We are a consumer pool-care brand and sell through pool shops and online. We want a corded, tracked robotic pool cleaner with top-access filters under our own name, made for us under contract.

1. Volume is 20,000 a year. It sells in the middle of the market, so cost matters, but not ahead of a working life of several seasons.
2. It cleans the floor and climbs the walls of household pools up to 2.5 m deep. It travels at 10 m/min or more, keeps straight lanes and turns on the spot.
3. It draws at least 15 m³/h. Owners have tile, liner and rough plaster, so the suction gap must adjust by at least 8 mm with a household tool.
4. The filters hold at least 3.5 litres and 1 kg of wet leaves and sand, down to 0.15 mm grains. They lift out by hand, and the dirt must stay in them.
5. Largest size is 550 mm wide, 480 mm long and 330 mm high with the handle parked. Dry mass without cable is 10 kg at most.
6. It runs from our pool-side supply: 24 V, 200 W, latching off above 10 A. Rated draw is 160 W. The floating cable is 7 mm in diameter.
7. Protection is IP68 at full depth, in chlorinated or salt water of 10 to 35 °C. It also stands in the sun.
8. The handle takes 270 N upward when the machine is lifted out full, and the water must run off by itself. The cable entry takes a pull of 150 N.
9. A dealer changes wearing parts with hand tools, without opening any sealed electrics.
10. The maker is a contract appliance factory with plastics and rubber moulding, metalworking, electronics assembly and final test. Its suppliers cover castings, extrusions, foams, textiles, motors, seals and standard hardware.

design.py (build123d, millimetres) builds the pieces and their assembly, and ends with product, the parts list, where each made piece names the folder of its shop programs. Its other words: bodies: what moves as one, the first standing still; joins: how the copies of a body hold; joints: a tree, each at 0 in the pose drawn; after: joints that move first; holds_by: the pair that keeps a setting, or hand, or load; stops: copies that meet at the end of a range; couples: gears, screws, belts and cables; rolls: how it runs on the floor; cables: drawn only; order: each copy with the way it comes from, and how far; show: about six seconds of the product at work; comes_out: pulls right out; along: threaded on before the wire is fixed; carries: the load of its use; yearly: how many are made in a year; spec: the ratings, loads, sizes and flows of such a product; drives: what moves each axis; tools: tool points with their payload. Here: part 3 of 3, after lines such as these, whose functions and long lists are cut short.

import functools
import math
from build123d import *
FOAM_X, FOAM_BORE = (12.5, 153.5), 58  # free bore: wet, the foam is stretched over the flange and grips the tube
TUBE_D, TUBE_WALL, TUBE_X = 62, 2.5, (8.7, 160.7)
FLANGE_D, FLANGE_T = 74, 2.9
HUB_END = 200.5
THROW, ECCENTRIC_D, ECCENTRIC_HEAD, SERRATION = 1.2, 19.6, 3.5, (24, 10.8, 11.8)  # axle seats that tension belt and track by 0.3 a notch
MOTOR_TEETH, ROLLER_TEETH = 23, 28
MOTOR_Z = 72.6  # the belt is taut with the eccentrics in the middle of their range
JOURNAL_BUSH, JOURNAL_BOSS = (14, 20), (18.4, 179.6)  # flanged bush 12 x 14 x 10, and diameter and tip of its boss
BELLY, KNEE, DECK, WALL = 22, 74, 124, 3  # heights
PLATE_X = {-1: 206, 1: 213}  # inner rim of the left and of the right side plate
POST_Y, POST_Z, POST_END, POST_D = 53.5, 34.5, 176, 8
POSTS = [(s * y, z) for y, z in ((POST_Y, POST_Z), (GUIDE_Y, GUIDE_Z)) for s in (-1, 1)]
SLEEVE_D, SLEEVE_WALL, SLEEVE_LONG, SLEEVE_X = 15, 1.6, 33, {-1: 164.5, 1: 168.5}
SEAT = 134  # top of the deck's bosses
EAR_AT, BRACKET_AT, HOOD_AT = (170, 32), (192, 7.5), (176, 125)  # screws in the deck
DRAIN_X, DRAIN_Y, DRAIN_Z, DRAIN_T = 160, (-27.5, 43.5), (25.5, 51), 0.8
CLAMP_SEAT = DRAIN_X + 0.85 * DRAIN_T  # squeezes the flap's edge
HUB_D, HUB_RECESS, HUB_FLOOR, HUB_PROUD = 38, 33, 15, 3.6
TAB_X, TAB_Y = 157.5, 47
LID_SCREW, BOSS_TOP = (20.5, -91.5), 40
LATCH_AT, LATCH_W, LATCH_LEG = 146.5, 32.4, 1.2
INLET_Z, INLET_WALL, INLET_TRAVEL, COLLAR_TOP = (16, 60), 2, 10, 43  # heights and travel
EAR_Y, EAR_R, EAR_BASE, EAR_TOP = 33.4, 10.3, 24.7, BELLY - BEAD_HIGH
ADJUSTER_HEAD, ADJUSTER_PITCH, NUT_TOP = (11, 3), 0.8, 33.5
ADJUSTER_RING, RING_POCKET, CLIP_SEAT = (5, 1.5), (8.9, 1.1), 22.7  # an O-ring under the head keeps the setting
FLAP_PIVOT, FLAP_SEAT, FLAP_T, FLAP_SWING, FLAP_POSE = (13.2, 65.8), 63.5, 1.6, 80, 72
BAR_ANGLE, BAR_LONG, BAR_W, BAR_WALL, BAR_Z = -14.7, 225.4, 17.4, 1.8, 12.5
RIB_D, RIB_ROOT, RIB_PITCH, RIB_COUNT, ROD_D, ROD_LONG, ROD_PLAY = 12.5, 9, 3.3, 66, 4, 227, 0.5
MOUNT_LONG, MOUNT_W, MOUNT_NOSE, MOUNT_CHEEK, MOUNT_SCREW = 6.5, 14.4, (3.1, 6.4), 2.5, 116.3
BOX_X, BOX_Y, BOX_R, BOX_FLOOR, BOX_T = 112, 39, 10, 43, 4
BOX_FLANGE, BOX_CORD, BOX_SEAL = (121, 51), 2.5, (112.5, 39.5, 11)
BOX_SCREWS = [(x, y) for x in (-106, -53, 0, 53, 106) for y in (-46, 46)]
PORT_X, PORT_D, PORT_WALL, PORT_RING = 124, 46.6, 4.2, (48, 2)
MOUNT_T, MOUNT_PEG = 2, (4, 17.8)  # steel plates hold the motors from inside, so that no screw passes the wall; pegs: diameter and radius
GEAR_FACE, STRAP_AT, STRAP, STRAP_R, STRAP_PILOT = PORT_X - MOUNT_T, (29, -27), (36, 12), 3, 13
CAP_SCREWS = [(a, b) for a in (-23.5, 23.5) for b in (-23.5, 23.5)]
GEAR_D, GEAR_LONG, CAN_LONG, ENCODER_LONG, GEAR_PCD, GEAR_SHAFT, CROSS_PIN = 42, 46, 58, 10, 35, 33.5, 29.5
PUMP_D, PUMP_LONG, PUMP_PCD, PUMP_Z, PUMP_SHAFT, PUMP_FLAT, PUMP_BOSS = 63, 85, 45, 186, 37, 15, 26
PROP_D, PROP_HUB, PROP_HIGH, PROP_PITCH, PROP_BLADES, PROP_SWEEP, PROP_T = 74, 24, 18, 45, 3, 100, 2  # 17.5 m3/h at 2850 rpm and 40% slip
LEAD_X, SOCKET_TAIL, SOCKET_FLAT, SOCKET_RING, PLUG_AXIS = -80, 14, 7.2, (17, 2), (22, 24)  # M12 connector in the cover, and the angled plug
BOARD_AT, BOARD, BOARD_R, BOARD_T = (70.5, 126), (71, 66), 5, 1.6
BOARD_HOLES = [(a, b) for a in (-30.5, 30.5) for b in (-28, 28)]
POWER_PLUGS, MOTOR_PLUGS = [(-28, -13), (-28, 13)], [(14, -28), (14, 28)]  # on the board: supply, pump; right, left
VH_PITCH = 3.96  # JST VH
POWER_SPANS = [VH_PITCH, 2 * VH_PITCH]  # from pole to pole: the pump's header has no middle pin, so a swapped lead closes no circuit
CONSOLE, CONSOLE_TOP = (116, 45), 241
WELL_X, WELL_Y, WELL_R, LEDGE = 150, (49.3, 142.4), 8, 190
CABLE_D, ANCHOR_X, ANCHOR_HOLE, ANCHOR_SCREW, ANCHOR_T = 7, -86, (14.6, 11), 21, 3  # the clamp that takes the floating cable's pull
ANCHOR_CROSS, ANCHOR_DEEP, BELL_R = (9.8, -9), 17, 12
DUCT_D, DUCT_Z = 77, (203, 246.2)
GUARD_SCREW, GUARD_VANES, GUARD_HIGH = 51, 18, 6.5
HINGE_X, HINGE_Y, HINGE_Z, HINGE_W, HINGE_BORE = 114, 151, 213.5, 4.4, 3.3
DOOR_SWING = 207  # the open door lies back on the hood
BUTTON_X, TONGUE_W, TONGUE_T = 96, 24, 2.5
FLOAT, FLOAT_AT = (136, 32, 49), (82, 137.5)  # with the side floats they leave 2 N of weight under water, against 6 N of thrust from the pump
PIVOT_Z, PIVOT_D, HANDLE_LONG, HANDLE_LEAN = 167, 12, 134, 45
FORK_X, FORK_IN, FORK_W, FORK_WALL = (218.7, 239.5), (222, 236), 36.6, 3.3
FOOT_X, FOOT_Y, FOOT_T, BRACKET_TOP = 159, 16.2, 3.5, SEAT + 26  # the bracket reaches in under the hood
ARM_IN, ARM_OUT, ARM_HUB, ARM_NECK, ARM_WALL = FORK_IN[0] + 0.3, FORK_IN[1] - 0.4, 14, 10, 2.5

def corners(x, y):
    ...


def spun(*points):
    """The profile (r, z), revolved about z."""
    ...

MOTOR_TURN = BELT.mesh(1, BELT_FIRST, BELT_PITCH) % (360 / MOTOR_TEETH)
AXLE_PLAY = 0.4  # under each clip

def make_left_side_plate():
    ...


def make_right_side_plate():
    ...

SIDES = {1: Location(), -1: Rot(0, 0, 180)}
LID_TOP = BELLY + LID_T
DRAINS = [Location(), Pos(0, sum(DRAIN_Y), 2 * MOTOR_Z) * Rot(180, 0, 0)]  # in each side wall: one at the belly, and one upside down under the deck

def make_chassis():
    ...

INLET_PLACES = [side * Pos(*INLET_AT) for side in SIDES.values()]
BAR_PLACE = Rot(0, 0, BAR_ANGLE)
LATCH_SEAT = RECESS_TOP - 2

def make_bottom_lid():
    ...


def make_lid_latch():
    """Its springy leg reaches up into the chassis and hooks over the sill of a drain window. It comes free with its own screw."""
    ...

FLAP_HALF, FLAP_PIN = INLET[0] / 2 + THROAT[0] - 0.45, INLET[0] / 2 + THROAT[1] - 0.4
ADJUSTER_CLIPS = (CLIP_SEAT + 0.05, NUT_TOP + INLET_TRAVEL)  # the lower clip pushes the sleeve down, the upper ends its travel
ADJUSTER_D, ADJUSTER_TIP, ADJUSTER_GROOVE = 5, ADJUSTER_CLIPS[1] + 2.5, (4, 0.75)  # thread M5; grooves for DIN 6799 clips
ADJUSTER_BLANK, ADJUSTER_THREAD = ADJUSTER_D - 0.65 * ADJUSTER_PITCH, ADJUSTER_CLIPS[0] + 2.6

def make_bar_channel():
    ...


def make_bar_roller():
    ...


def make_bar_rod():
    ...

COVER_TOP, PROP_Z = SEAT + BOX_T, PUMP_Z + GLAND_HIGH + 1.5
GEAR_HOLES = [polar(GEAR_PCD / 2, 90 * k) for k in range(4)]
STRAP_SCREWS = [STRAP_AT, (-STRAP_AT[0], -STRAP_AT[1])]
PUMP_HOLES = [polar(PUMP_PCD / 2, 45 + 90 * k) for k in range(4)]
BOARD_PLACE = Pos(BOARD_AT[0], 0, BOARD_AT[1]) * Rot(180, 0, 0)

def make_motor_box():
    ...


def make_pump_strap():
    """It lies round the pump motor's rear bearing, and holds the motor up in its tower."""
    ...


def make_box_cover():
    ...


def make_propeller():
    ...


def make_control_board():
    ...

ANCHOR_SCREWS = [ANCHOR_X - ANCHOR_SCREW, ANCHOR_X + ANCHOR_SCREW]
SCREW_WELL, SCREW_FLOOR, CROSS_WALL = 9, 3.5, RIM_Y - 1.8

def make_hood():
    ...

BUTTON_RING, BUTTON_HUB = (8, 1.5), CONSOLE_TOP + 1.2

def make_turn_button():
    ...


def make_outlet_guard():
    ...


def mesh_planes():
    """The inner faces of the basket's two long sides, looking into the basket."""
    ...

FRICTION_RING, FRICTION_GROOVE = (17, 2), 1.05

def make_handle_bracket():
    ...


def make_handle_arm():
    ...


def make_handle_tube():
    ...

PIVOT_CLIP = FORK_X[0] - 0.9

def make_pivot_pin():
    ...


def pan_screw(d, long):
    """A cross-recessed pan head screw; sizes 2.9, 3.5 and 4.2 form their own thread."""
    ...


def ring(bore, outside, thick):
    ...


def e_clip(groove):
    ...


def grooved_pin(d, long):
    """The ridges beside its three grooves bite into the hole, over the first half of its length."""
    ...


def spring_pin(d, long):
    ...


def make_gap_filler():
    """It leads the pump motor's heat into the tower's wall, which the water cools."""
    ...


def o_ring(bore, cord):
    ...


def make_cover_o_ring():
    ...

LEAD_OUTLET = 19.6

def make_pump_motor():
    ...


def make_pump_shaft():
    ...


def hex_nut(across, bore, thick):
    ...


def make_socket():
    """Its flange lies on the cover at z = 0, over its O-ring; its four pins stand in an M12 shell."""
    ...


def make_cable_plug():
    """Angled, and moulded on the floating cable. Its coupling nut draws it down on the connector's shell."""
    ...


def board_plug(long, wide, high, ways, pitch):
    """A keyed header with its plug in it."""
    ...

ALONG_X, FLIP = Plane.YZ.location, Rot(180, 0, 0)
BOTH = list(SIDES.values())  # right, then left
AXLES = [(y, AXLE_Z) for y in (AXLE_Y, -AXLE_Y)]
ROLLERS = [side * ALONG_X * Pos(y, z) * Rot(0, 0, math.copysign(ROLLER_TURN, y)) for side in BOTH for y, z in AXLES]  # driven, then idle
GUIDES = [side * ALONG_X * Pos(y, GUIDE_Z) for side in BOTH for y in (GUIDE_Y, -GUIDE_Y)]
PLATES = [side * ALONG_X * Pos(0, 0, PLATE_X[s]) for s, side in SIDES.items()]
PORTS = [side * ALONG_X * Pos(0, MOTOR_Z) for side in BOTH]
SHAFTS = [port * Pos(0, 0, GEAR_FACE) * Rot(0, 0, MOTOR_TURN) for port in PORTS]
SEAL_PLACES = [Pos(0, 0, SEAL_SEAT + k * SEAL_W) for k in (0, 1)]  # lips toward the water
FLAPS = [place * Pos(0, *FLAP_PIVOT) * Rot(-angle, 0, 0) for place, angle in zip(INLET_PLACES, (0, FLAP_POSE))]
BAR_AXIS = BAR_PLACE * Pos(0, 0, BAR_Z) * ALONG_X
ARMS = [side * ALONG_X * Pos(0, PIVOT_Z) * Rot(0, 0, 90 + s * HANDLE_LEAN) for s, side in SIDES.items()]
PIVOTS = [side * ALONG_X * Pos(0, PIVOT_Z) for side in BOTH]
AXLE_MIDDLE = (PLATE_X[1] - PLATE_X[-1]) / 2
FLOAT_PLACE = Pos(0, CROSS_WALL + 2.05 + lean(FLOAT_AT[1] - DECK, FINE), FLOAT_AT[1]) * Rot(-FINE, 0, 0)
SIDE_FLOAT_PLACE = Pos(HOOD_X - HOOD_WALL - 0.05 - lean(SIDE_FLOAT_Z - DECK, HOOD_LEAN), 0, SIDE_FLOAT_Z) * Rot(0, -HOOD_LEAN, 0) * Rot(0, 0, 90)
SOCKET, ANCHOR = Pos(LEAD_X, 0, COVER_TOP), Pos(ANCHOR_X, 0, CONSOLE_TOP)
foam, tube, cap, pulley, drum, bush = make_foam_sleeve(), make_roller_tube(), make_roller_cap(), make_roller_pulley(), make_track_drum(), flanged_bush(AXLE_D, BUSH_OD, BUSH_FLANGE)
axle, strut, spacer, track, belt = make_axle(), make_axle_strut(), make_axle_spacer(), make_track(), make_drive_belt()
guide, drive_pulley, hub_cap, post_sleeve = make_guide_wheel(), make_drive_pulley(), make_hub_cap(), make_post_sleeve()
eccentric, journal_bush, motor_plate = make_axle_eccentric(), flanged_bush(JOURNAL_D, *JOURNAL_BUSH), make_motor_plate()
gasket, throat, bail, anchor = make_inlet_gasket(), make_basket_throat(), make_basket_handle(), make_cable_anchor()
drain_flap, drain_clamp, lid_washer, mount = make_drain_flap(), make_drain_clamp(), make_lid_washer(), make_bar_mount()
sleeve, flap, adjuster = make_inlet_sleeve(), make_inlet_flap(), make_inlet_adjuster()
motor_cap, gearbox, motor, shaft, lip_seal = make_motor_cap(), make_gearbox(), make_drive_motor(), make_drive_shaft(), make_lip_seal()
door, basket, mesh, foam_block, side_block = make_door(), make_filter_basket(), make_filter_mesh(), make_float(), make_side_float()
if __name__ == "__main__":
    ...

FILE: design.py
    bracket, arm, pivot = make_handle_bracket(), make_handle_arm(), make_pivot_pin()
    small, short, long, stout = pan_screw(2.9, 9.5), pan_screw(3.5, 13), pan_screw(3.5, 16), pan_screw(4.2, 13)
    m3, m4, bar_washer = pan_screw(3, 8), pan_screw(4, 10), ring(4.3, 9, 0.8)
    clip_4, clip_7, clip_9, insert = e_clip(4), e_clip(7), e_clip(9), spun((2.5, 0), (3, 0), (3, -8), (2.5, -8))
    flap_pin, hinge_pin, cross_pin = grooved_pin(2, 10), grooved_pin(3, 10), spring_pin(3, 16)
    port_ring, friction_ring, adjuster_ring = o_ring(*PORT_RING), o_ring(*FRICTION_RING), o_ring(*ADJUSTER_RING)
    power_plug, pump_plug, motor_plug = board_plug(8, 8.5, 14, 2, VH_PITCH), board_plug(12, 8.5, 14, 3, VH_PITCH), board_plug(17.4, 5.8, 9.8, 6, 2.5)
    assembly = Compound(children=[
        Location() * make_chassis(),  # Chassis-1
        *[side * drain * ALONG_X * Pos(0, 0, DRAIN_X) * drain_flap for side in BOTH for drain in DRAINS],  # Drain flap
        *[side * drain * ALONG_X * Pos(0, 0, CLAMP_SEAT) * drain_clamp for side in BOTH for drain in DRAINS],  # Drain clamp
        PLATES[0] * make_right_side_plate(),  # Right side plate-1
        PLATES[1] * make_left_side_plate(),  # Left side plate-1
        *[side * ALONG_X * Pos(*at, SLEEVE_X[s]) * post_sleeve for s, side in SIDES.items() for at in POSTS[:2]],  # Post sleeve
        *[side * ALONG_X * Pos(*at, POST_END + 2.5) * long for side in BOTH for at in POSTS],  # Plate screw
        *[plate * Pos(*at) * hub_cap for plate in PLATES for at in AXLES],  # Hub cap
        *[plate * Pos(y, z - THROW) * eccentric for plate in PLATES for y, z in AXLES],  # Axle eccentric
        *[port * Pos(0, 0, JOURNAL_BOSS[1]) * FLIP * journal_bush for port in PORTS],  # Journal bush
        *[ALONG_X * Pos(*at, AXLE_MIDDLE) * axle for at in AXLES],  # Axle
        *[plate * Pos(*at, HUB_FLOOR + AXLE_PLAY + 0.05) * clip_7 for plate in PLATES for at in AXLES],  # Axle clip
        *[ALONG_X * Pos(*at) * strut for at in AXLES],  # Axle strut
        *[ALONG_X * Pos(*at, PLATE_X[-1] - HUB_PROUD) * spacer for at in AXLES],  # Axle spacer
        *[place * foam for place in ROLLERS],  # Foam sleeve
        *[place * tube for place in ROLLERS],  # Roller tube
        *[place * cap for place in ROLLERS],  # Roller cap
        *[place * pulley for place in ROLLERS],  # Roller pulley
        *[place * drum for place in ROLLERS],  # Track drum
        *[place * end * bush for place in ROLLERS for end in (Pos(0, 0, TUBE_X[0] - FLANGE_T) * FLIP, Pos(0, 0, HUB_END))],  # Bush
        *[side * ALONG_X * track for side in BOTH],  # Track
        *[side * ALONG_X * belt for side in BOTH],  # Drive belt
        *[place * guide for place in GUIDES],  # Guide wheel
        *[port * Rot(0, 0, MOTOR_TURN) * drive_pulley for port in PORTS],  # Drive pulley
        Location() * make_bottom_lid(),  # Bottom lid-1
        SIDES[-1] * make_lid_latch(),  # Lid latch-1
        Pos(-LATCH_AT, 0, LATCH_SEAT) * FLIP * pan_screw(3.5, 9.5),  # Latch screw-1
        *[side * Pos(*LID_SCREW, BELLY) * lid_washer for side in BOTH],  # Lid washer
        *[side * Pos(*LID_SCREW, BELLY - 1.4) * FLIP * long for side in BOTH],  # Lid screw
        *[place * sleeve for place in INLET_PLACES],  # Inlet sleeve
        *[place * gasket for place in INLET_PLACES],  # Inlet gasket
        *[place * flap for place in FLAPS],  # Inlet flap
        *[place * end * ALONG_X * Pos(0, 0, FLAP_PIN - 10) * flap_pin for place in FLAPS for end in BOTH],  # Flap pin
        *[place * Pos(0, EAR_Y) * adjuster for place in INLET_PLACES],  # Inlet adjuster
        *[place * Pos(0, EAR_Y, INLET_Z[0] + ADJUSTER_HEAD[1] + RING_POCKET[1] / 2) * adjuster_ring for place in INLET_PLACES],  # Adjuster O-ring
        *[place * Pos(0, EAR_Y, z) * clip_4 for place in INLET_PLACES for z in ADJUSTER_CLIPS],  # Adjuster clip
        *[place * Pos(0, EAR_Y, NUT_TOP) * insert for place in INLET_PLACES],  # Threaded insert
        BAR_PLACE * make_bar_channel(),  # Bar channel-1
        *[BAR_PLACE * end * mount for end in BOTH],  # Bar mount
        *[BAR_PLACE * end * Pos(MOUNT_SCREW, 0, LID_TOP) * small for end in BOTH],  # Mount screw
        BAR_AXIS * make_bar_roller(),  # Bar roller-1
        BAR_AXIS * make_bar_rod(),  # Bar rod-1
        *[BAR_AXIS * end * Pos(0, 0, RIB_COUNT * RIB_PITCH / 2 + 0.2) * bar_washer for end in (Location(), FLIP)],  # Bar washer
        Location() * make_motor_box(),  # Motor box-1
        *[port * motor_cap for port in PORTS],  # Motor cap
        *[port * Pos(0, 0, PORT_X + 0.75) * port_ring for port in PORTS],  # Cap O-ring
        *[port * Pos(*at, PORT_X + BOX_T) * short for port in PORTS for at in CAP_SCREWS],  # Cap screw
        *[port * Pos(0, 0, GEAR_FACE) * gearbox for port in PORTS],  # Drive gearbox
        *[port * Pos(0, 0, GEAR_FACE) * motor for port in PORTS],  # Drive motor
        *[place * shaft for place in SHAFTS],  # Drive shaft
        *[place * Pos(-8, 0, CROSS_PIN) * ALONG_X * cross_pin for place in SHAFTS],  # Cross pin
        *[port * Pos(0, 0, GEAR_FACE) * motor_plate for port in PORTS],  # Motor plate
        *[port * Pos(*at, PORT_X) * m3 for port in PORTS for at in GEAR_HOLES],  # Gearbox screw
        *[face * place * lip_seal for face in (*[port * Pos(0, 0, PORT_X) for port in PORTS], Pos(0, 0, PUMP_Z)) for place in SEAL_PLACES],  # Lip seal
        Location() * make_box_cover(),  # Box cover-1
        Pos(0, 0, SEAT - 0.38 * BOX_CORD) * make_cover_o_ring(),  # Cover O-ring-1
        *[Pos(*at, COVER_TOP) * short for at in BOX_SCREWS],  # Cover screw
        *[Pos(*at, COVER_TOP) * stout for at in corners(*EAR_AT)],  # Box screw
        Pos(0, 0, PUMP_Z) * make_pump_motor(),  # Pump motor-1
        Pos(0, 0, PUMP_Z) * make_pump_shaft(),  # Pump shaft-1
        Pos(0, 0, PUMP_Z - PUMP_LONG - MOUNT_T) * Rot(0, 0, math.degrees(math.atan2(*STRAP_AT[::-1]))) * make_pump_strap(),  # Pump strap-1
        *[Pos(*at, PUMP_Z - PUMP_LONG - MOUNT_T) * FLIP * stout for at in STRAP_SCREWS],  # Pump screw
        Location() * make_gap_filler(),  # Gap filler-1
        Location() * make_propeller(),  # Propeller-1
        Pos(0, 0, PROP_Z + PROP_HIGH) * m4,  # Propeller screw-1
        SOCKET * make_socket(),  # Power socket-1
        SOCKET * Pos(0, 0, 0.375 * SOCKET_RING[1]) * o_ring(*SOCKET_RING),  # Socket O-ring-1
        SOCKET * Pos(0, 0, -BOX_T) * FLIP * hex_nut(19, 16, 3),  # Socket nut-1
        SOCKET * make_cable_plug(),  # Cable plug-1
        BOARD_PLACE * make_control_board(),  # Control board-1

        *[BOARD_PLACE * Pos(*at, BOARD_T) * small for at in BOARD_HOLES],  # Board screw
        BOARD_PLACE * Pos(*POWER_PLUGS[0], BOARD_T) * Rot(0, 0, 90) * power_plug,  # Power plug-1
        BOARD_PLACE * Pos(*POWER_PLUGS[1], BOARD_T) * Rot(0, 0, 90) * pump_plug,  # Pump plug-1
        *[BOARD_PLACE * Pos(*at, BOARD_T) * motor_plug for at in MOTOR_PLUGS],  # Motor plug
        Location() * make_hood(),  # Hood-1
        *[Pos(*at, SEAT + SCREW_FLOOR) * stout for at in corners(*HOOD_AT)],  # Hood screw
        *[side * FLOAT_PLACE * Pos(x, 0) * foam_block for side in BOTH for x in (-FLOAT_AT[0], FLOAT_AT[0])],  # Float
        *[side * SIDE_FLOAT_PLACE * side_block for side in BOTH],  # Side float
        Location() * make_outlet_guard(),  # Outlet guard-1
        *[side * Pos(GUARD_SCREW, 0, CONSOLE_TOP + 2.5) * short for side in BOTH],  # Guard screw
        *[ANCHOR * side * anchor for side in BOTH],  # Cable anchor
        *[ANCHOR * side * Pos(ANCHOR_CROSS[0], ANCHOR_T, ANCHOR_CROSS[1]) * Rot(-90, 0, 0) * short for side in BOTH],  # Clamp screw
        *[Pos(x, 0, CONSOLE_TOP + ANCHOR_T) * stout for x in ANCHOR_SCREWS],  # Anchor screw
        *[side * door for side in BOTH],  # Door
        *[side * Pos(s * (HINGE_X + 5), HINGE_Y, HINGE_Z) * Rot(0, -90 * s, 0) * hinge_pin for side in BOTH for s in (-1, 1)],  # Hinge pin
        Pos(BUTTON_X, 0) * make_turn_button(),  # Turn button-1
        Pos(BUTTON_X, 0, (CONSOLE_TOP + BUTTON_HUB) / 2) * o_ring(*BUTTON_RING),  # Button O-ring-1
        Pos(BUTTON_X, 0, DUCT_Z[1]) * ring(3.7, 11, 0.8),  # Button washer-1
        Pos(BUTTON_X, 0, DUCT_Z[1] + 0.8) * short,  # Button screw-1
        *[side * basket for side in BOTH],  # Filter basket
        *[side * plane.location * mesh for side in BOTH for plane in mesh_planes()],  # Filter mesh
        *[place * throat for place in INLET_PLACES[::-1]],  # Basket throat
        *[side * bail for side in BOTH],  # Basket handle
        *[side * bracket for side in BOTH],  # Handle bracket
        *[Pos(*at, SEAT + FOOT_T) * stout for at in corners(*BRACKET_AT)],  # Bracket screw
        *[place * arm for place in ARMS],  # Handle arm
        ARMS[0] * Pos(HANDLE_LONG, 0) * make_handle_tube(),  # Handle tube-1
        *[place * Pos(0, 0, (FORK_IN[1] + ARM_OUT - FRICTION_GROOVE) / 2) * friction_ring for place in PIVOTS],  # Friction ring
        *[place * pivot for place in PIVOTS],  # Pivot pin
        *[place * Pos(0, 0, PIVOT_CLIP - 0.3) * Rot(0, 0, -90) * clip_9 for place in PIVOTS],  # Pivot clip
    ])


# ---------------------------------------------------------------- product

LIGHT, DARK, GREY, BLACK, STEEL = "#45c0ee plastic", "#23238c plastic", "#8d9baa plastic", "black plastic", "stainless steel"
UP, DOWN, RIGHT, LEFT = [0, 0, 1], [0, 0, -1], [1, 0, 0], [-1, 0, 0]
OUT = [RIGHT, LEFT]
GEAR_MOTOR = "planetary gear motor 42 mm, 24 V, 48 rpm, 100:1, 2.5 N m, 1.3 A, open-collector Hall encoder, side leads, long hard-chromed stainless shaft"
PUMP_MOTOR = "brushed DC motor 63 mm, 24 V, 2850 rpm, 0.25 N m, 75 W, 4 A, with thermal cut-out, hard-chromed stainless shaft"
PANEL_SOCKET = "power socket M12 T, 4 male pins, panel, front mount with flat, 63 V, 12 A, IP68, with potted wires 2 x 1 mm2"


def made(name, material, finish, **more):
    return {name: {"folder": name.lower().replace(" ", "_"), "material": material, "finish": finish, **more}}


def bought(names, what, **more):
    return {name: {"bought": what, **more} for name in names.split(", ")}


def thread(male, d, pitch, z0, z1, at=(0, 0)):
    return {"male": male, "d": d, "pitch": pitch, "from": [*at, z0], "to": [*at, z1]}


def some(name, *numbers):
    return [f"{name}-{n}" for n in numbers]


def run(name, count, k=0):
    """The k-th run of so many copies."""
    return some(name, *range(k * count + 1, (k + 1) * count + 1))


def put(copies, way=None, travel=30, **more):
    return {"put": [copies] if isinstance(copies, str) else copies, **({"from": list(way), "travel": travel} if way else {}), **more}


def spot(place, *at):
    return list((place * Pos(*at)).position)


def heading(place, *way):
    return [round(b - a, 6) for a, b in zip(spot(place, 0, 0, 0), spot(place, *way))]


def hinge(name, on, at, axis, **more):
    return {"name": name, "type": "hinge", "on": on, "moves": name, "at": list(at), "axis": list(axis), **more}


def roller_steps(k):
    n, out, inward = k + 1, OUT[k // 2], OUT[1 - k // 2]
    return {"group": f"roller {n}", "steps": [
        put(f"Roller tube-{n}"), put(f"Foam sleeve-{n}", out, 160), put(f"Roller cap-{n}", inward), put(f"Roller pulley-{n}", out),
        put(f"Track drum-{n}", out), put(f"Bush-{2 * n - 1}", inward), put(f"Bush-{2 * n}", out)]}


def drive_steps(k):
    n, out, inward = k + 1, OUT[k], OUT[1 - k]
    return [
        {"group": f"drive {n}", "steps": [
            put([f"Drive gearbox-{n}", f"Drive motor-{n}", f"Drive shaft-{n}"]), put(f"Motor plate-{n}", out, 40), put(run("Gearbox screw", 4, k), out)]},
        {"group": f"cap {n}", "steps": [put(f"Motor cap-{n}"), *[put(seal, out) for seal in run("Lip seal", 2, k)], put(f"Cap O-ring-{n}", inward)]}]


def port_steps(k):
    n, out = k + 1, OUT[k]
    return [put(f"@drive {n}", out, 125), put(f"@cap {n}", out, 40), put(run("Cap screw", 4, k), out), put(f"Cross pin-{n}", heading(SHAFTS[k], 1, 0, 0), 20)]


def basket_steps(k):
    n, flap = k + 1, 2 - k  # the first basket stands over the second inlet
    meshes = zip(run("Filter mesh", 2, k), mesh_planes(), (-1, 1))
    return [
        {"group": f"throat {n}", "steps": [
            put(f"Basket throat-{n}"), put(f"Inlet flap-{flap}", UP), put(f"Flap pin-{2 * flap - 1}", OUT[1 - k], 15), put(f"Flap pin-{2 * flap}", OUT[k], 15)]},
        {"group": f"basket {n}", "steps": [
            put(f"Filter basket-{n}"),
            *[put(panel, path=[heading(BOTH[k] * plane.location, 0, 0, 8), heading(BOTH[k] * plane.location, 0, way * 140, 8)]) for panel, plane, way in meshes],
            put(f"@throat {n}", DOWN, 55), put(f"Basket handle-{n}", UP)]}]


def inlet_steps(k):
    n = k + 1
    return {"group": f"inlet {n}", "steps": [
        put(f"Inlet sleeve-{n}"), put(f"Adjuster O-ring-{n}", DOWN, 10), put(f"Inlet adjuster-{n}", DOWN, 35), put(f"Adjuster clip-{2 * n - 1}", OUT[1 - k], 30)]}


def side_steps(k):
    n, out, plate = k + 1, OUT[k], ("Right side plate-1", "Left side plate-1")[k]
    return [
        {"group": f"plate {n}", "steps": [put(plate), put(run("Post sleeve", 2, k), OUT[1 - k], 40), put(f"Journal bush-{n}", OUT[1 - k], 15)]},
        put(f"Drive belt-{n}", in_place="wound"), put(f"Track-{n}", in_place="wound"),  # both are endless, and are worked over their wheels from the side
        put(f"@plate {n}", out, 70), put(run("Plate screw", 4, k), out, 75),
        put(run("Axle eccentric", 2, k), out, 30),  # the plate's wide seats pass over the slack axles' ends; these then centre them, and tension belt and track
        put(run("Axle clip", 2, k), path=[heading(PLATES[k], -8, 0, 0), heading(PLATES[k], -8, 0, 15)]), put(run("Hub cap", 2, k), out, 15)]


def motor_lead(k, d, finish, pin, beside):
    """From a pin of the plug on the board into the side of the encoder's cap. Its loop beside the gear motors lets the cover be lifted off."""
    s, (x, y, z) = (1, -1)[k], spot(BOARD_PLACE, *MOTOR_PLUGS[k], BOARD_T + 9.8)
    outlet, level = s * (GEAR_FACE - GEAR_LONG - CAN_LONG - ENCODER_LONG / 2), MOTOR_Z - pin
    loop = [((x - 20, 98), LEFT), ((50, 98), LEFT), ((38, 86), DOWN), ((50, 74), RIGHT), ((x, 74), RIGHT), ((x + 11, 63), DOWN), ((x, 52), LEFT), ((52, 52), LEFT)]
    return {"d": d, "finish": finish, "through": [
        ["frame", [x + pin, y, z], DOWN], *[["frame", [a, y + s * beside, b], way] for (a, b), way in loop],
        ["frame", [outlet + 10, s * (LEAD_OUTLET + 11), level - 5], [-1, 0, 0.9]], ["frame", [outlet, s * LEAD_OUTLET, level], [0, -s, 0]]]}


def floating_cable():
    """Its end under the hood: a slack swan's neck, from its plug to its anchor."""
    low = COVER_TOP + PLUG_AXIS[1]
    r = (CONSOLE_TOP - ANCHOR_DEEP - low) / 3
    bends = [*[(low + r, angle, -1) for angle in range(270, 45, -45)], *[(low + 3 * r, angle, 1) for angle in (-45, 0)]]  # height of the centre, angle, and sense
    neck = [["frame", spot(Pos(ANCHOR_X - r, 0, z) * Rot(0, -angle, 0), r, 0, 0), heading(Rot(0, -angle, 0), 0, 0, sense)] for z, angle, sense in bends]
    return {"d": CABLE_D, "finish": "blue rubber", "through": [["frame", spot(SOCKET, -PLUG_AXIS[0], 0, PLUG_AXIS[1]), LEFT], *neck, ["frame", spot(ANCHOR, 0, 0, 12), UP]]}


def supply_lead(k):
    """From the connector in the cover, round the pump motor, to the plug on the board."""
    s, (x, y, z) = (-1, 1)[k], spot(BOARD_PLACE, POWER_PLUGS[0][0], POWER_PLUGS[0][1] + (k - 0.5) * POWER_SPANS[0], BOARD_T + 14)
    level = 88 + 1.3 * s
    return {"d": 2.2, "finish": ("red plastic", "black plastic")[k], "through": [
        ["frame", spot(SOCKET, 2 * s, 0, -SOCKET_TAIL), DOWN], ["frame", [-62, 16, level + 12], [1, 0.7, -0.5]], ["frame", [-30, 28, level], RIGHT],
        ["frame", [10, 29, level], RIGHT], ["frame", [32, 21 - 2 * s, level + 7], [1, -0.6, 0.7]], ["frame", [x, y, z], UP]]}


def pump_lead(k):
    s, (x, y, z) = (1, -1)[k], spot(BOARD_PLACE, POWER_PLUGS[1][0], POWER_PLUGS[1][1] + (k - 0.5) * POWER_SPANS[1], BOARD_T + 14)
    return {"d": 2.2, "finish": ("red plastic", "black plastic")[k], "through": [
        ["frame", [x, y, z], DOWN], ["frame", [22, s * 21, PUMP_Z - PUMP_LONG - 8], LEFT], ["frame", [0.4, s * 24, PUMP_Z - PUMP_LONG - 4], [-1, 0, 0.4]]]}


ROLLER_NAMES = ["right drive", "right idle roller", "left drive", "left idle roller"]
MOTOR_NAMES, GUIDE_NAMES = ["right motor", "left motor"], [f"guide wheel {n}" for n in (1, 2, 3, 4)]
MOTOR_LEADS = [(1.6, "red plastic", -6.25, 2.6), (1.6, "black plastic", -3.75, -2.6), (3, "grey plastic", 2.5, 0)]  # two wires, and the encoder's four-core lead
ROLLER_TORQUE, ROLLER_SPEED = 2.5 * ROLLER_TEETH / MOTOR_TEETH * 0.95, 48 * 6 * MOTOR_TEETH / ROLLER_TEETH

product = {
    "name": "Tracked robotic pool cleaner",
    "yearly": 20000,
    "pieces": {
        **made("Chassis", "ASA", LIGHT), **made("Left side plate", "ASA-GF20", LIGHT), **made("Right side plate", "ASA-GF20", LIGHT),
        **made("Post sleeve", "ASA", LIGHT), **made("Hub cap", "TPE", LIGHT),
        **made("Drain flap", "rubber EPDM", "black rubber"), **made("Drain clamp", "ASA", LIGHT),
        **made("Axle", "stainless steel 316", STEEL), **made("Axle strut", "acetal (POM)", "#5d6167 plastic"), **made("Axle spacer", "acetal (POM)", "#5d6167 plastic"),
        **made("Axle eccentric", "acetal (POM)", "#5d6167 plastic"),
        **made("Foam sleeve", "foam", "#8d9baa foam"),  # open-cell PVA
        **made("Roller tube", "ASA", GREY), **made("Roller cap", "ASA", GREY), **made("Roller pulley", "ASA", GREY), **made("Track drum", "ASA", GREY),
        **made("Track", "TPU", "#8d9baa rubber"), **made("Guide wheel", "acetal (POM)", LIGHT), **made("Drive pulley", "acetal (POM)", "#5d6167 plastic"),
        **made("Bottom lid", "ASA", LIGHT), **made("Lid latch", "acetal (POM)", LIGHT), **made("Lid washer", "acetal (POM)", GREY),
        **made("Inlet sleeve", "ASA", LIGHT), **made("Inlet flap", "ASA", LIGHT), **made("Inlet gasket", "foam", "black foam"),  # closed-cell EPDM, self-adhesive
        **made("Inlet adjuster", "stainless steel 316", "#45c0ee paint", threads=[thread(True, ADJUSTER_D, ADJUSTER_PITCH, ADJUSTER_THREAD, ADJUSTER_TIP)]),
        **made("Bar channel", "ASA", BLACK), **made("Bar mount", "ASA", "#b9bfc9 plastic"),
        **made("Bar roller", "rubber EPDM", "black rubber"), **made("Bar rod", "stainless steel 316", STEEL),
        **made("Motor box", "PP-GF30", BLACK), **made("Box cover", "PP-GF30", BLACK), **made("Motor cap", "PP-GF30", BLACK),
        **made("Motor plate", "galvanised steel DX51D", "zinc steel"), **made("Pump strap", "galvanised steel DX51D", "zinc steel"),
        **made("Propeller", "PP-GF30", "#e8e4d0 plastic"), **made("Control board", "FR4", "green"),
        **made("Hood", "ASA", DARK), **made("Door", "ASA", DARK), **made("Turn button", "acetal (POM)", LIGHT), **made("Outlet guard", "ASA", LIGHT),
        **made("Float", "foam", "black foam"), **made("Side float", "foam", "black foam"),  # closed-cell
        **made("Filter basket", "PP", "#3a4048 plastic"), **made("Basket throat", "PP", LIGHT), **made("Basket handle", "PP", LIGHT), **made("Cable anchor", "ASA", LIGHT),
        **made("Handle bracket", "ASA", LIGHT), **made("Handle arm", "ASA", DARK), **made("Handle tube", "ASA", DARK), **made("Pivot pin", "acetal (POM)", DARK),
        **bought("Filter mesh", "polypropylene filter mesh, 100 micron, 266 x 106", material="PP", finish="white fabric", grams=4, flexible=True),
        **bought("Drive gearbox", GEAR_MOTOR, material="steel and zinc", finish="steel", grams=330, threads=[thread(False, 3, 0.5, 0, -8, at) for at in GEAR_HOLES]),
        **bought("Drive motor", GEAR_MOTOR, material="zinc steel", finish="grey zinc steel", grams=320),
        **bought("Drive shaft", GEAR_MOTOR, material="stainless steel 316", finish=STEEL, grams=18),
        **bought("Pump motor", PUMP_MOTOR, material="zinc steel", finish="blackened steel", grams=1100, threads=[thread(False, 4, 0.7, 0, -8, at) for at in PUMP_HOLES]),
        **bought("Pump shaft", PUMP_MOTOR, material="stainless steel 316", finish=STEEL, grams=30, threads=[thread(False, 4, 0.7, PUMP_SHAFT, PUMP_SHAFT - 10)]),
        **bought("Drive belt", "timing belt round-tooth 5 mm, 9 wide, endless, 450 long, 90 teeth", material="rubber", finish="black rubber", grams=14, flexible=True),
        **bought("Bush", "flanged plain bush 8 x 10 x 10, flange 15, plastic", material="filled pa6 with solid lubricant", finish="dark grey plastic", grams=0.55),
        **bought("Journal bush", "flanged plain bush 12 x 14 x 10, flange 20, plastic", material="filled pa6 with solid lubricant", finish="dark grey plastic", grams=0.9),
        **bought("Lip seal", "rotary shaft seal 8 x 22 x 7, FKM, stainless spring, packed with waterproof grease", material="rubber FKM", finish="black rubber", grams=5.1),
        **bought("Cap O-ring", "ORING 48x2"), **bought("Socket O-ring", "ORING 17x2"), **bought("Button O-ring", "ORING 8x1.5"), **bought("Friction ring", "ORING 17x2"), **bought("Adjuster O-ring", "ORING 5x1.5"),
        **bought("Cover O-ring", "O-ring 180 x 2.5, EPDM", material="rubber EPDM", finish="black rubber", grams=3.5),
        **bought("Cable plug", "cable plug M12 T, 4 female contacts, angled, 12 A, IP68, moulded on the floating cable", material="TPU", finish="black rubber", grams=16, threads=[thread(False, 12, 1, 6, 14)]),
        **bought("Power socket", PANEL_SOCKET, material="stainless steel 316", finish=STEEL, grams=22, threads=[thread(True, 16, 1.5, -10, 0), thread(True, 12, 1, 4, 14)]),
        **bought("Socket nut", PANEL_SOCKET, material="stainless steel 316", finish=STEEL, grams=2.8, threads=[thread(False, 16, 1.5, 0, 3)]),
        **bought("Power plug", "JST VH connector, 2 ways, 10 A, keyed header and plug", material="pa66", finish="white plastic", grams=1.5),
        **bought("Pump plug", "JST VH connector, 3 ways, the middle one empty (B2P3-VH, VHR-3N), 10 A, keyed header and plug", material="pa66", finish="white plastic", grams=2),
        **bought("Motor plug", "JST XH connector, 6 ways, 3 A, keyed header and plug", material="pa66", finish="white plastic", grams=1.2),
        **bought("Mount screw, Board screw", "TAPPING 2.9x9.5", finish=STEEL), **bought("Latch screw", "TAPPING 3.5x9.5", finish=STEEL),
        **bought("Cap screw, Cover screw, Guard screw, Button screw, Clamp screw", "TAPPING 3.5x13", finish=STEEL),
        **bought("Plate screw, Lid screw", "TAPPING 3.5x16", finish=STEEL), **bought("Box screw, Hood screw, Bracket screw, Pump screw, Anchor screw", "TAPPING 4.2x13", finish=STEEL),
        **bought("Gearbox screw", "ISO7045 M3x8", finish=STEEL), **bought("Propeller screw", "ISO7045 M4x10", finish=STEEL),  # with a locking patch
        **bought("Gap filler", "two-part thermal gap filler, 2 W/mK, cures soft", material="silicone", finish="pink rubber", grams=29),
        **bought("Bar washer", "NYLON M4"),
        **bought("Button washer", "large washer DIN 9021 3.7 x 11 x 0.8", material="stainless steel 316", finish=STEEL, grams=0.5),
        **bought("Adjuster clip", "DIN6799 4", finish=STEEL), **bought("Axle clip", "DIN6799 7", finish=STEEL), **bought("Pivot clip", "DIN6799 9", finish=STEEL),
        **bought("Flap pin", "grooved pin ISO 8745 2 x 10, half-length grooves, stainless", material="stainless steel 316", finish=STEEL, grams=0.24),
        **bought("Hinge pin", "grooved pin ISO 8745 3 x 10, half-length grooves, stainless", material="stainless steel 316", finish=STEEL, grams=0.55),
        **bought("Cross pin", "slotted spring pin ISO 8752 3 x 16, heavy duty, stainless", material="stainless spring steel 301", finish=STEEL, grams=0.53),
        **bought("Threaded insert", "INSERT M5x8"),
    },
    "bodies": {
        "frame": ["Chassis-1"],
        **{name: [*[f"{piece}-{k + 1}" for piece in ("Roller tube", "Foam sleeve", "Roller cap", "Roller pulley", "Track drum")], *run("Bush", 2, k)] for k, name in enumerate(ROLLER_NAMES)},
        **{name: [f"{piece}-{k + 1}" for piece in ("Drive shaft", "Cross pin", "Drive pulley")] for k, name in enumerate(MOTOR_NAMES)},
        **{name: [f"Guide wheel-{k + 1}"] for k, name in enumerate(GUIDE_NAMES)},
        "pump": ["Pump shaft-1", "Propeller-1", "Propeller screw-1"],
        "bar roller": ["Bar rod-1", "Bar roller-1", *run("Bar washer", 2)],
        **{f"inlet {k + 1}": [f"Inlet sleeve-{k + 1}"] for k in (0, 1)},
        **{f"adjuster {k + 1}": [f"Inlet adjuster-{k + 1}", f"Adjuster O-ring-{k + 1}", *run("Adjuster clip", 2, k)] for k in (0, 1)},
        **{f"flap {k + 1}": [f"Inlet flap-{k + 1}", *run("Flap pin", 2, k)] for k in (0, 1)},
        **{f"door {k + 1}": [f"Door-{k + 1}"] for k in (0, 1)},
        **{f"basket {k + 1}": [*[f"{piece}-{k + 1}" for piece in ("Filter basket", "Basket throat", "Basket handle")], *run("Filter mesh", 2, k)] for k in (0, 1)},
        "turn button": ["Turn button-1"],
        "handle": [*run("Handle arm", 2), "Handle tube-1", *run("Friction ring", 2)],
    },
    "joins": [
        *[[f"{a}-{n}", f"{b}-{n}", "glue"] for n in (1, 2, 3, 4) for a, b in (("Roller cap", "Roller tube"), ("Roller pulley", "Roller tube"), ("Track drum", "Roller pulley"))],
        *[[f"Foam sleeve-{n}", f"Roller tube-{n}", "press"] for n in (1, 2, 3, 4)],
        *[[strut, "Hood-1", "press"] for strut in run("Axle strut", 2)],
        ["Journal bush-1", "Right side plate-1", "press"], ["Journal bush-2", "Left side plate-1", "press"],
        *[[f"Bush-{2 * n - k}", f"{seat}-{n}", "press"] for n in (1, 2, 3, 4) for k, seat in ((1, "Roller cap"), (0, "Track drum"))],
        *[[copy, plate, how] for k, plate in enumerate(("Right side plate-1", "Left side plate-1")) for name, how in (("Post sleeve", "glue"), ("Hub cap", "press")) for copy in run(name, 2, k)],
        *[[clamp, "Chassis-1", "glue"] for clamp in run("Drain clamp", 4)], *[[gasket, "Bottom lid-1", "glue"] for gasket in run("Inlet gasket", 2)],
        *[[seal, seat, "press"] for k, seat in enumerate(("Motor cap-1", "Motor cap-2", "Box cover-1")) for seal in run("Lip seal", 2, k)],
        *[[f"Cross pin-{n}", f"Drive shaft-{n}", "press"] for n in (1, 2)],
        *[[plug, "Control board-1", "solder"] for plug in ("Power plug-1", "Pump plug-1", *run("Motor plug", 2))],
        *[[nut, "Bottom lid-1", "press"] for nut in run("Threaded insert", 2)],  # knurled, and melted in with a hot tip
        *[[pin, f"Inlet flap-{k + 1}", "press"] for k in (0, 1) for pin in run("Flap pin", 2, k)],
        ["Gap filler-1", "Pump motor-1", "glue"],  # it clings to the can on which it cures
        ["Lid latch-1", "Chassis-1", "snap"], ["Bar roller-1", "Bar rod-1", "overmould"],
        *[[block, "Hood-1", "glue"] for block in run("Float", 4) + run("Side float", 2)], *[[pin, "Hood-1", "press"] for pin in run("Hinge pin", 4)],
        *[[part, f"Filter basket-{k + 1}", "weld"] for k in (0, 1) for part in (*run("Filter mesh", 2, k), f"Basket throat-{k + 1}", f"Basket handle-{k + 1}")],
        *[[arm, "Handle tube-1", "glue"] for arm in run("Handle arm", 2)],
    ],
    "joints": [
        *[hinge(name, "frame", spot(place, 0, 0, sum(FOAM_X) / 2), RIGHT) for name, place in zip(ROLLER_NAMES, ROLLERS)],
        *[hinge(name, "frame", spot(place, 0, 0, 0), RIGHT) for name, place in zip(MOTOR_NAMES, SHAFTS)],
        *[hinge(name, "frame", spot(place, 0, 0, POST_END), RIGHT) for name, place in zip(GUIDE_NAMES, GUIDES)],
        hinge("pump", "frame", (0, 0, PUMP_Z), UP),  # anticlockwise from above: the left-handed blades lift the water, and their screw tightens
        hinge("bar roller", "frame", (0, 0, BAR_Z), heading(BAR_AXIS, 0, 0, 1)),
        *[{"name": f"inlet {k + 1}", "type": "slide", "on": "frame", "moves": f"inlet {k + 1}", "at": spot(place, 0, 0, LID_TOP), "axis": DOWN, "range": [0, INLET_TRAVEL]} for k, place in enumerate(INLET_PLACES)],
        *[hinge(f"adjuster {k + 1}", f"inlet {k + 1}", spot(place, 0, EAR_Y, EAR_TOP), DOWN, range=[0, 360 * INLET_TRAVEL / ADJUSTER_PITCH],
                holds_by=[f"Adjuster O-ring-{k + 1}", f"Inlet sleeve-{k + 1}"]) for k, place in enumerate(INLET_PLACES)],
        hinge("handle", "frame", (0, 0, PIVOT_Z), LEFT, range=[0, 2 * HANDLE_LEAN], holds_by=["Friction ring-1", "Handle bracket-1"]),
        hinge("turn button", "frame", (BUTTON_X, 0, CONSOLE_TOP), UP, holds_by=["Button O-ring-1", "Turn button-1"]),
        hinge("door 1", "frame", (0, HINGE_Y, HINGE_Z), LEFT, range=[0, DOOR_SWING], holds_by="hand", after={"turn button": 90}),
        hinge("door 2", "frame", (0, -HINGE_Y, HINGE_Z), RIGHT, range=[0, DOOR_SWING], holds_by="hand", after={"turn button": 90, "handle": 2 * HANDLE_LEAN}),
        *[{"name": f"basket {k + 1}", "type": "slide", "on": "frame", "moves": f"basket {k + 1}", "at": spot(side, 0, 90, LEDGE), "axis": UP, "range": [0, 210], "comes_out": True, "holds_by": "hand",
           "after": {"turn button": 90, "handle": 2 * HANDLE_LEAN * k, f"door {k + 1}": DOOR_SWING}} for k, side in enumerate(BOTH)],
        hinge("flap 1", "basket 2", spot(FLAPS[0], 0, 0, 0), LEFT, range=[0, FLAP_SWING], holds_by="load"),
        hinge("flap 2", "basket 1", spot(FLAPS[1], 0, 0, 0), RIGHT, range=[-FLAP_POSE, FLAP_SWING - FLAP_POSE], holds_by="posed"),
    ],
    "stops": [
        *[{"joint": "handle", "at": at, "between": ["Handle arm-1", "Handle bracket-1"]} for at in (0, 2 * HANDLE_LEAN)],
        *[{"joint": f"door {n}", "at": at, "between": [f"Door-{n}", "Hood-1"]} for n in (1, 2) for at in (0, DOOR_SWING)],
        *[{"joint": f"flap {n}", "at": at - pose, "between": [f"Inlet flap-{n}", f"Basket throat-{3 - n}"]} for n, pose in ((1, 0), (2, FLAP_POSE)) for at in (0, FLAP_SWING)],
        *[{"joint": f"inlet {n}", "at": 0, "between": [f"Inlet sleeve-{n}", "Bottom lid-1"]} for n in (1, 2)],
        *[{"joint": f"inlet {n}", "at": INLET_TRAVEL, "between": [f"Adjuster clip-{2 * n}", f"Threaded insert-{n}"]} for n in (1, 2)],
        *[{"joint": f"basket {n}", "at": 0, "between": [f"Filter basket-{n}", "Hood-1"]} for n in (1, 2)],
    ],
    "couples": [
        *[{"follows": MOTOR_NAMES[k], "drive": ROLLER_NAMES[2 * k], "between": [f"Drive pulley-{k + 1}", f"Roller pulley-{2 * k + 1}"], "belt": f"Drive belt-{k + 1}"} for k in (0, 1)],
        *[{"follows": ROLLER_NAMES[2 * k + 1], "drive": ROLLER_NAMES[2 * k], "between": some("Track drum", 2 * k + 2, 2 * k + 1), "belt": f"Track-{k + 1}"} for k in (0, 1)],
        *[{"follows": name, "drive": ROLLER_NAMES[k // 2 * 2], "between": [f"Guide wheel-{k + 1}", f"Track drum-{k // 2 * 2 + 1}"], "belt": f"Track-{k // 2 + 1}"} for k, name in enumerate(GUIDE_NAMES)],
        *[{"follows": f"inlet {n}", "drive": f"adjuster {n}", "ratio": ADJUSTER_PITCH / 360, "between": [f"Threaded insert-{n}", f"Inlet adjuster-{n}"]} for n in (1, 2)],
    ],
    "rolls": {"along": [0, 1, 0], "wheels": [[name, f"Foam sleeve-{k + 1}"] for k, name in enumerate(ROLLER_NAMES)]},
    "drives": [
        *[{"joint": ROLLER_NAMES[2 * k], "by": [f"Drive gearbox-{k + 1}", f"Drive shaft-{k + 1}"], "rated": round(ROLLER_TORQUE, 1), "peak": round(2 * ROLLER_TORQUE, 1), "speed": round(ROLLER_SPEED)} for k in (0, 1)],
        {"joint": "pump", "by": ["Pump motor-1", "Pump shaft-1"], "rated": 0.25, "peak": 0.45, "speed": 2850 * 6},
    ],
    "tools": [{"on": "Filter basket-1", "at": [0, 76, KNEE], "payload_kg": 0.5}, {"on": "Filter basket-2", "at": [0, -76, KNEE], "payload_kg": 0.5}],
    # 24 V: pool-side supply of 200 W (8.3 A, 10 A for 3 s, and it latches off above that), whose switch cuts all drives > floating cable, 2 x 1.5 mm2 > anchor in the hood
    # > plug and connector on the box's cover, two pins a pole > two 1 mm2 wires > J1 > 8 A fuse. Rated draw 6.7 A; 9.3 A with both drives at their limit, which the controller ends after 1 s.
    # The supply, the floating cable beyond its anchor, and the controller's firmware are not part of this design.
    # Pump motor, 4 A: transistor Q1 with shunt and freewheel diode > J2 > two 1 mm2 wires. It is run up by pulse width, at 7 A at most, before the drives start.
    # The shunt tells when the propeller is blocked or out of the water, and the controller then stops the pump; should that fail, the motor's own thermal cut-out opens.
    # Right and left gear motor, 1.3 A (limited to 2.6 A): bridges U4 and U5 > J3 and J4 > two AWG 22 wires each, and a four-core AWG 28 lead for the encoder's 5 V and two channels.
    # 5 V, 40 mA, from the step-down converter U1: encoders and gate driver U7. 3.3 V, 10 mA, from U6: controller U2, gyroscope and accelerometer U3.
    "cables": [
        floating_cable(),
        *[supply_lead(k) for k in (0, 1)],
        *[pump_lead(k) for k in (0, 1)], *[motor_lead(k, *lead) for k in (0, 1) for lead in MOTOR_LEADS],
    ],
    # Service: the baskets lift out; the lid comes off with its three screws; belt, track and rollers with a side plate, and the foam then pulls off wet;
    # the box's cover, with pump and board, after handle and hood. With its anchor unscrewed, the cable slides through the hood.
    # The shaft seals come out of the closed motor unit from outside, once that is lifted from the chassis.
    "order": [
        *drive_steps(0), *drive_steps(1),
        {"group": "board", "steps": [put("Control board-1"), put(["Power plug-1", "Pump plug-1", *run("Motor plug", 2)], DOWN)]},
        {"group": "cover", "steps": [
            put("Box cover-1"), *[put(seal, UP) for seal in run("Lip seal", 2, 2)], put(["Pump motor-1", "Pump shaft-1"], DOWN, 100),
            put("@board", DOWN), put(run("Board screw", 4), DOWN),
            put("Pump strap-1", DOWN), put(run("Pump screw", 2), DOWN), put("Gap filler-1", in_place="poured"),
            put("Socket O-ring-1", UP), put("Power socket-1", UP, 40), put("Socket nut-1", DOWN)]},
        {"group": "motor unit", "steps": [
            put("Motor box-1"), *port_steps(0), *port_steps(1), put("Cover O-ring-1", UP),
            put("@cover", UP, 45), put(run("Cover screw", 10), UP), put("Propeller-1", UP), put("Propeller screw-1", UP)]},
        *[roller_steps(k) for k in range(4)],
        *[{"group": f"axle {n}", "steps": [
            put(f"Axle-{n}"), put(f"Axle strut-{n}", RIGHT, 245), put(f"@roller {n}", RIGHT, 235), put(f"@roller {5 - n}", LEFT, 235), put(f"Axle spacer-{n}", RIGHT, 35)]} for n in (1, 2)],
        *[inlet_steps(k) for k in (0, 1)],
        {"group": "bar roller", "steps": [
            put("Bar rod-1"), put("Bar roller-1", heading(BAR_AXIS, 0, 0, 1), 230),
            *[put(f"Bar washer-{n}", heading(BAR_AXIS, 0, 0, s), 10) for n, s in ((1, 1), (2, -1))]]},
        {"group": "bar", "steps": [put("Bar channel-1"), put("@bar roller", DOWN, 20), *[put(f"Bar mount-{n}", heading(BAR_AXIS, 0, 0, s), 10) for n, s in ((1, 1), (2, -1))]]},
        {"group": "lid", "steps": [
            put("Bottom lid-1"), put(run("Threaded insert", 2), UP),
            *[step for k in (0, 1) for step in (put(f"@inlet {k + 1}", DOWN, 50), put(f"Adjuster clip-{2 * k + 2}", OUT[1 - k], 15))], put(run("Inlet gasket", 2), UP),
            put("@bar", DOWN), put(run("Mount screw", 2), UP), put("Lid latch-1", DOWN), put("Latch screw-1", DOWN)]},
        {"group": "hood", "steps": [
            put("Hood-1"), put(run("Float", 4), DOWN, 60), put(run("Side float", 2), DOWN, 90), put("Outlet guard-1", UP), put(run("Guard screw", 2), UP)]},
        {"group": "anchor", "steps": [put("Cable anchor-1"), put("Cable anchor-2", [0, -1, 0]), put("Clamp screw-1", [0, 1, 0]), put("Clamp screw-2", [0, -1, 0])]},
        {"group": "handle", "steps": [
            put("Handle tube-1"), *[step for k in (0, 1) for step in (put(f"Handle arm-{k + 1}", OUT[k]), put(f"Friction ring-{k + 1}", OUT[k], 10))]]},
        *basket_steps(0), *basket_steps(1),
        put("Chassis-1"), put("@motor unit", UP, 110), put(run("Box screw", 4), UP), put(run("Handle bracket", 2), UP), put(run("Bracket screw", 4), UP),
        *[step for k in (0, 1) for step in (
            put(run("Drain flap", 2, k), OUT[k], 55), put(run("Drain clamp", 2, k), OUT[k], 55), put(f"Drive pulley-{k + 1}", OUT[k], 75), put(run("Guide wheel", 2, k), OUT[k], 55))],
        put("Cable plug-1", UP),  # it is passed through the hood's opening first; the hood slides down the cable, which is clamped afterwards
        put("@hood", UP, 130), put(run("Hood screw", 4), UP, 90), put("@anchor", UP), put(run("Anchor screw", 2), UP),
        put("@axle 1", DOWN, 120), put("@axle 2", DOWN, 120),
        *side_steps(0), *side_steps(1),
        put("@lid", DOWN, 50, turn={"at": [TAB_X, 0, BELLY], "axis": [0, -1, 0], "angle": 20}), put(run("Lid washer", 2), DOWN), put(run("Lid screw", 2), DOWN),
        *[put(f"@basket {n}", UP, 215) for n in (1, 2)], put(run("Door", 2), UP, 50),
        put(some("Hinge pin", 2, 3), RIGHT, 20), put(some("Hinge pin", 1, 4), LEFT, 20),
        put("Button O-ring-1", UP), put("Turn button-1", UP), put("Button washer-1", UP), put("Button screw-1", UP),
        put("@handle", UP, 110), *[put(f"Pivot pin-{k + 1}", OUT[k]) for k in (0, 1)], put(run("Pivot clip", 2), UP, 40),
    ],
    "show": [
        {"move": {f"adjuster {n}": 360 * INLET_TRAVEL / 2 / ADJUSTER_PITCH for n in (1, 2)}, "seconds": 0.5},
        {"move": {"roll": 260, "pump": 3600, "flap 1": FLAP_SWING, "flap 2": FLAP_SWING - FLAP_POSE}, "seconds": 2, "steady": True},
        {"move": {"roll": 0, "pump": 7200, "handle": 2 * HANDLE_LEAN}, "seconds": 2, "steady": True},
        {"move": {"flap 1": 0, "flap 2": -FLAP_POSE, "turn button": 90}, "seconds": 0.5},
        {"move": {"door 2": DOOR_SWING}, "seconds": 0.6},
        {"move": {"basket 2": 130}, "seconds": 0.8},
    ],
    "carries": [{"on": ["Filter basket-1"], "newtons": 30}, {"on": ["Filter basket-2"], "newtons": 30}],
    "spec": {
        "size": [490, 426, None],
        "grams": 9000,
        "volts": 24, "watts": 160, "ip": 68,
        "loads": [
            {"on": "Handle tube-1", "newtons": 270, "way": UP},  # lifted out of the pool with 15 l of water and soaked rollers
            {"on": "Cable anchor-1", "newtons": 150, "way": UP}],  # hauled to the surface by its cable
    },
}
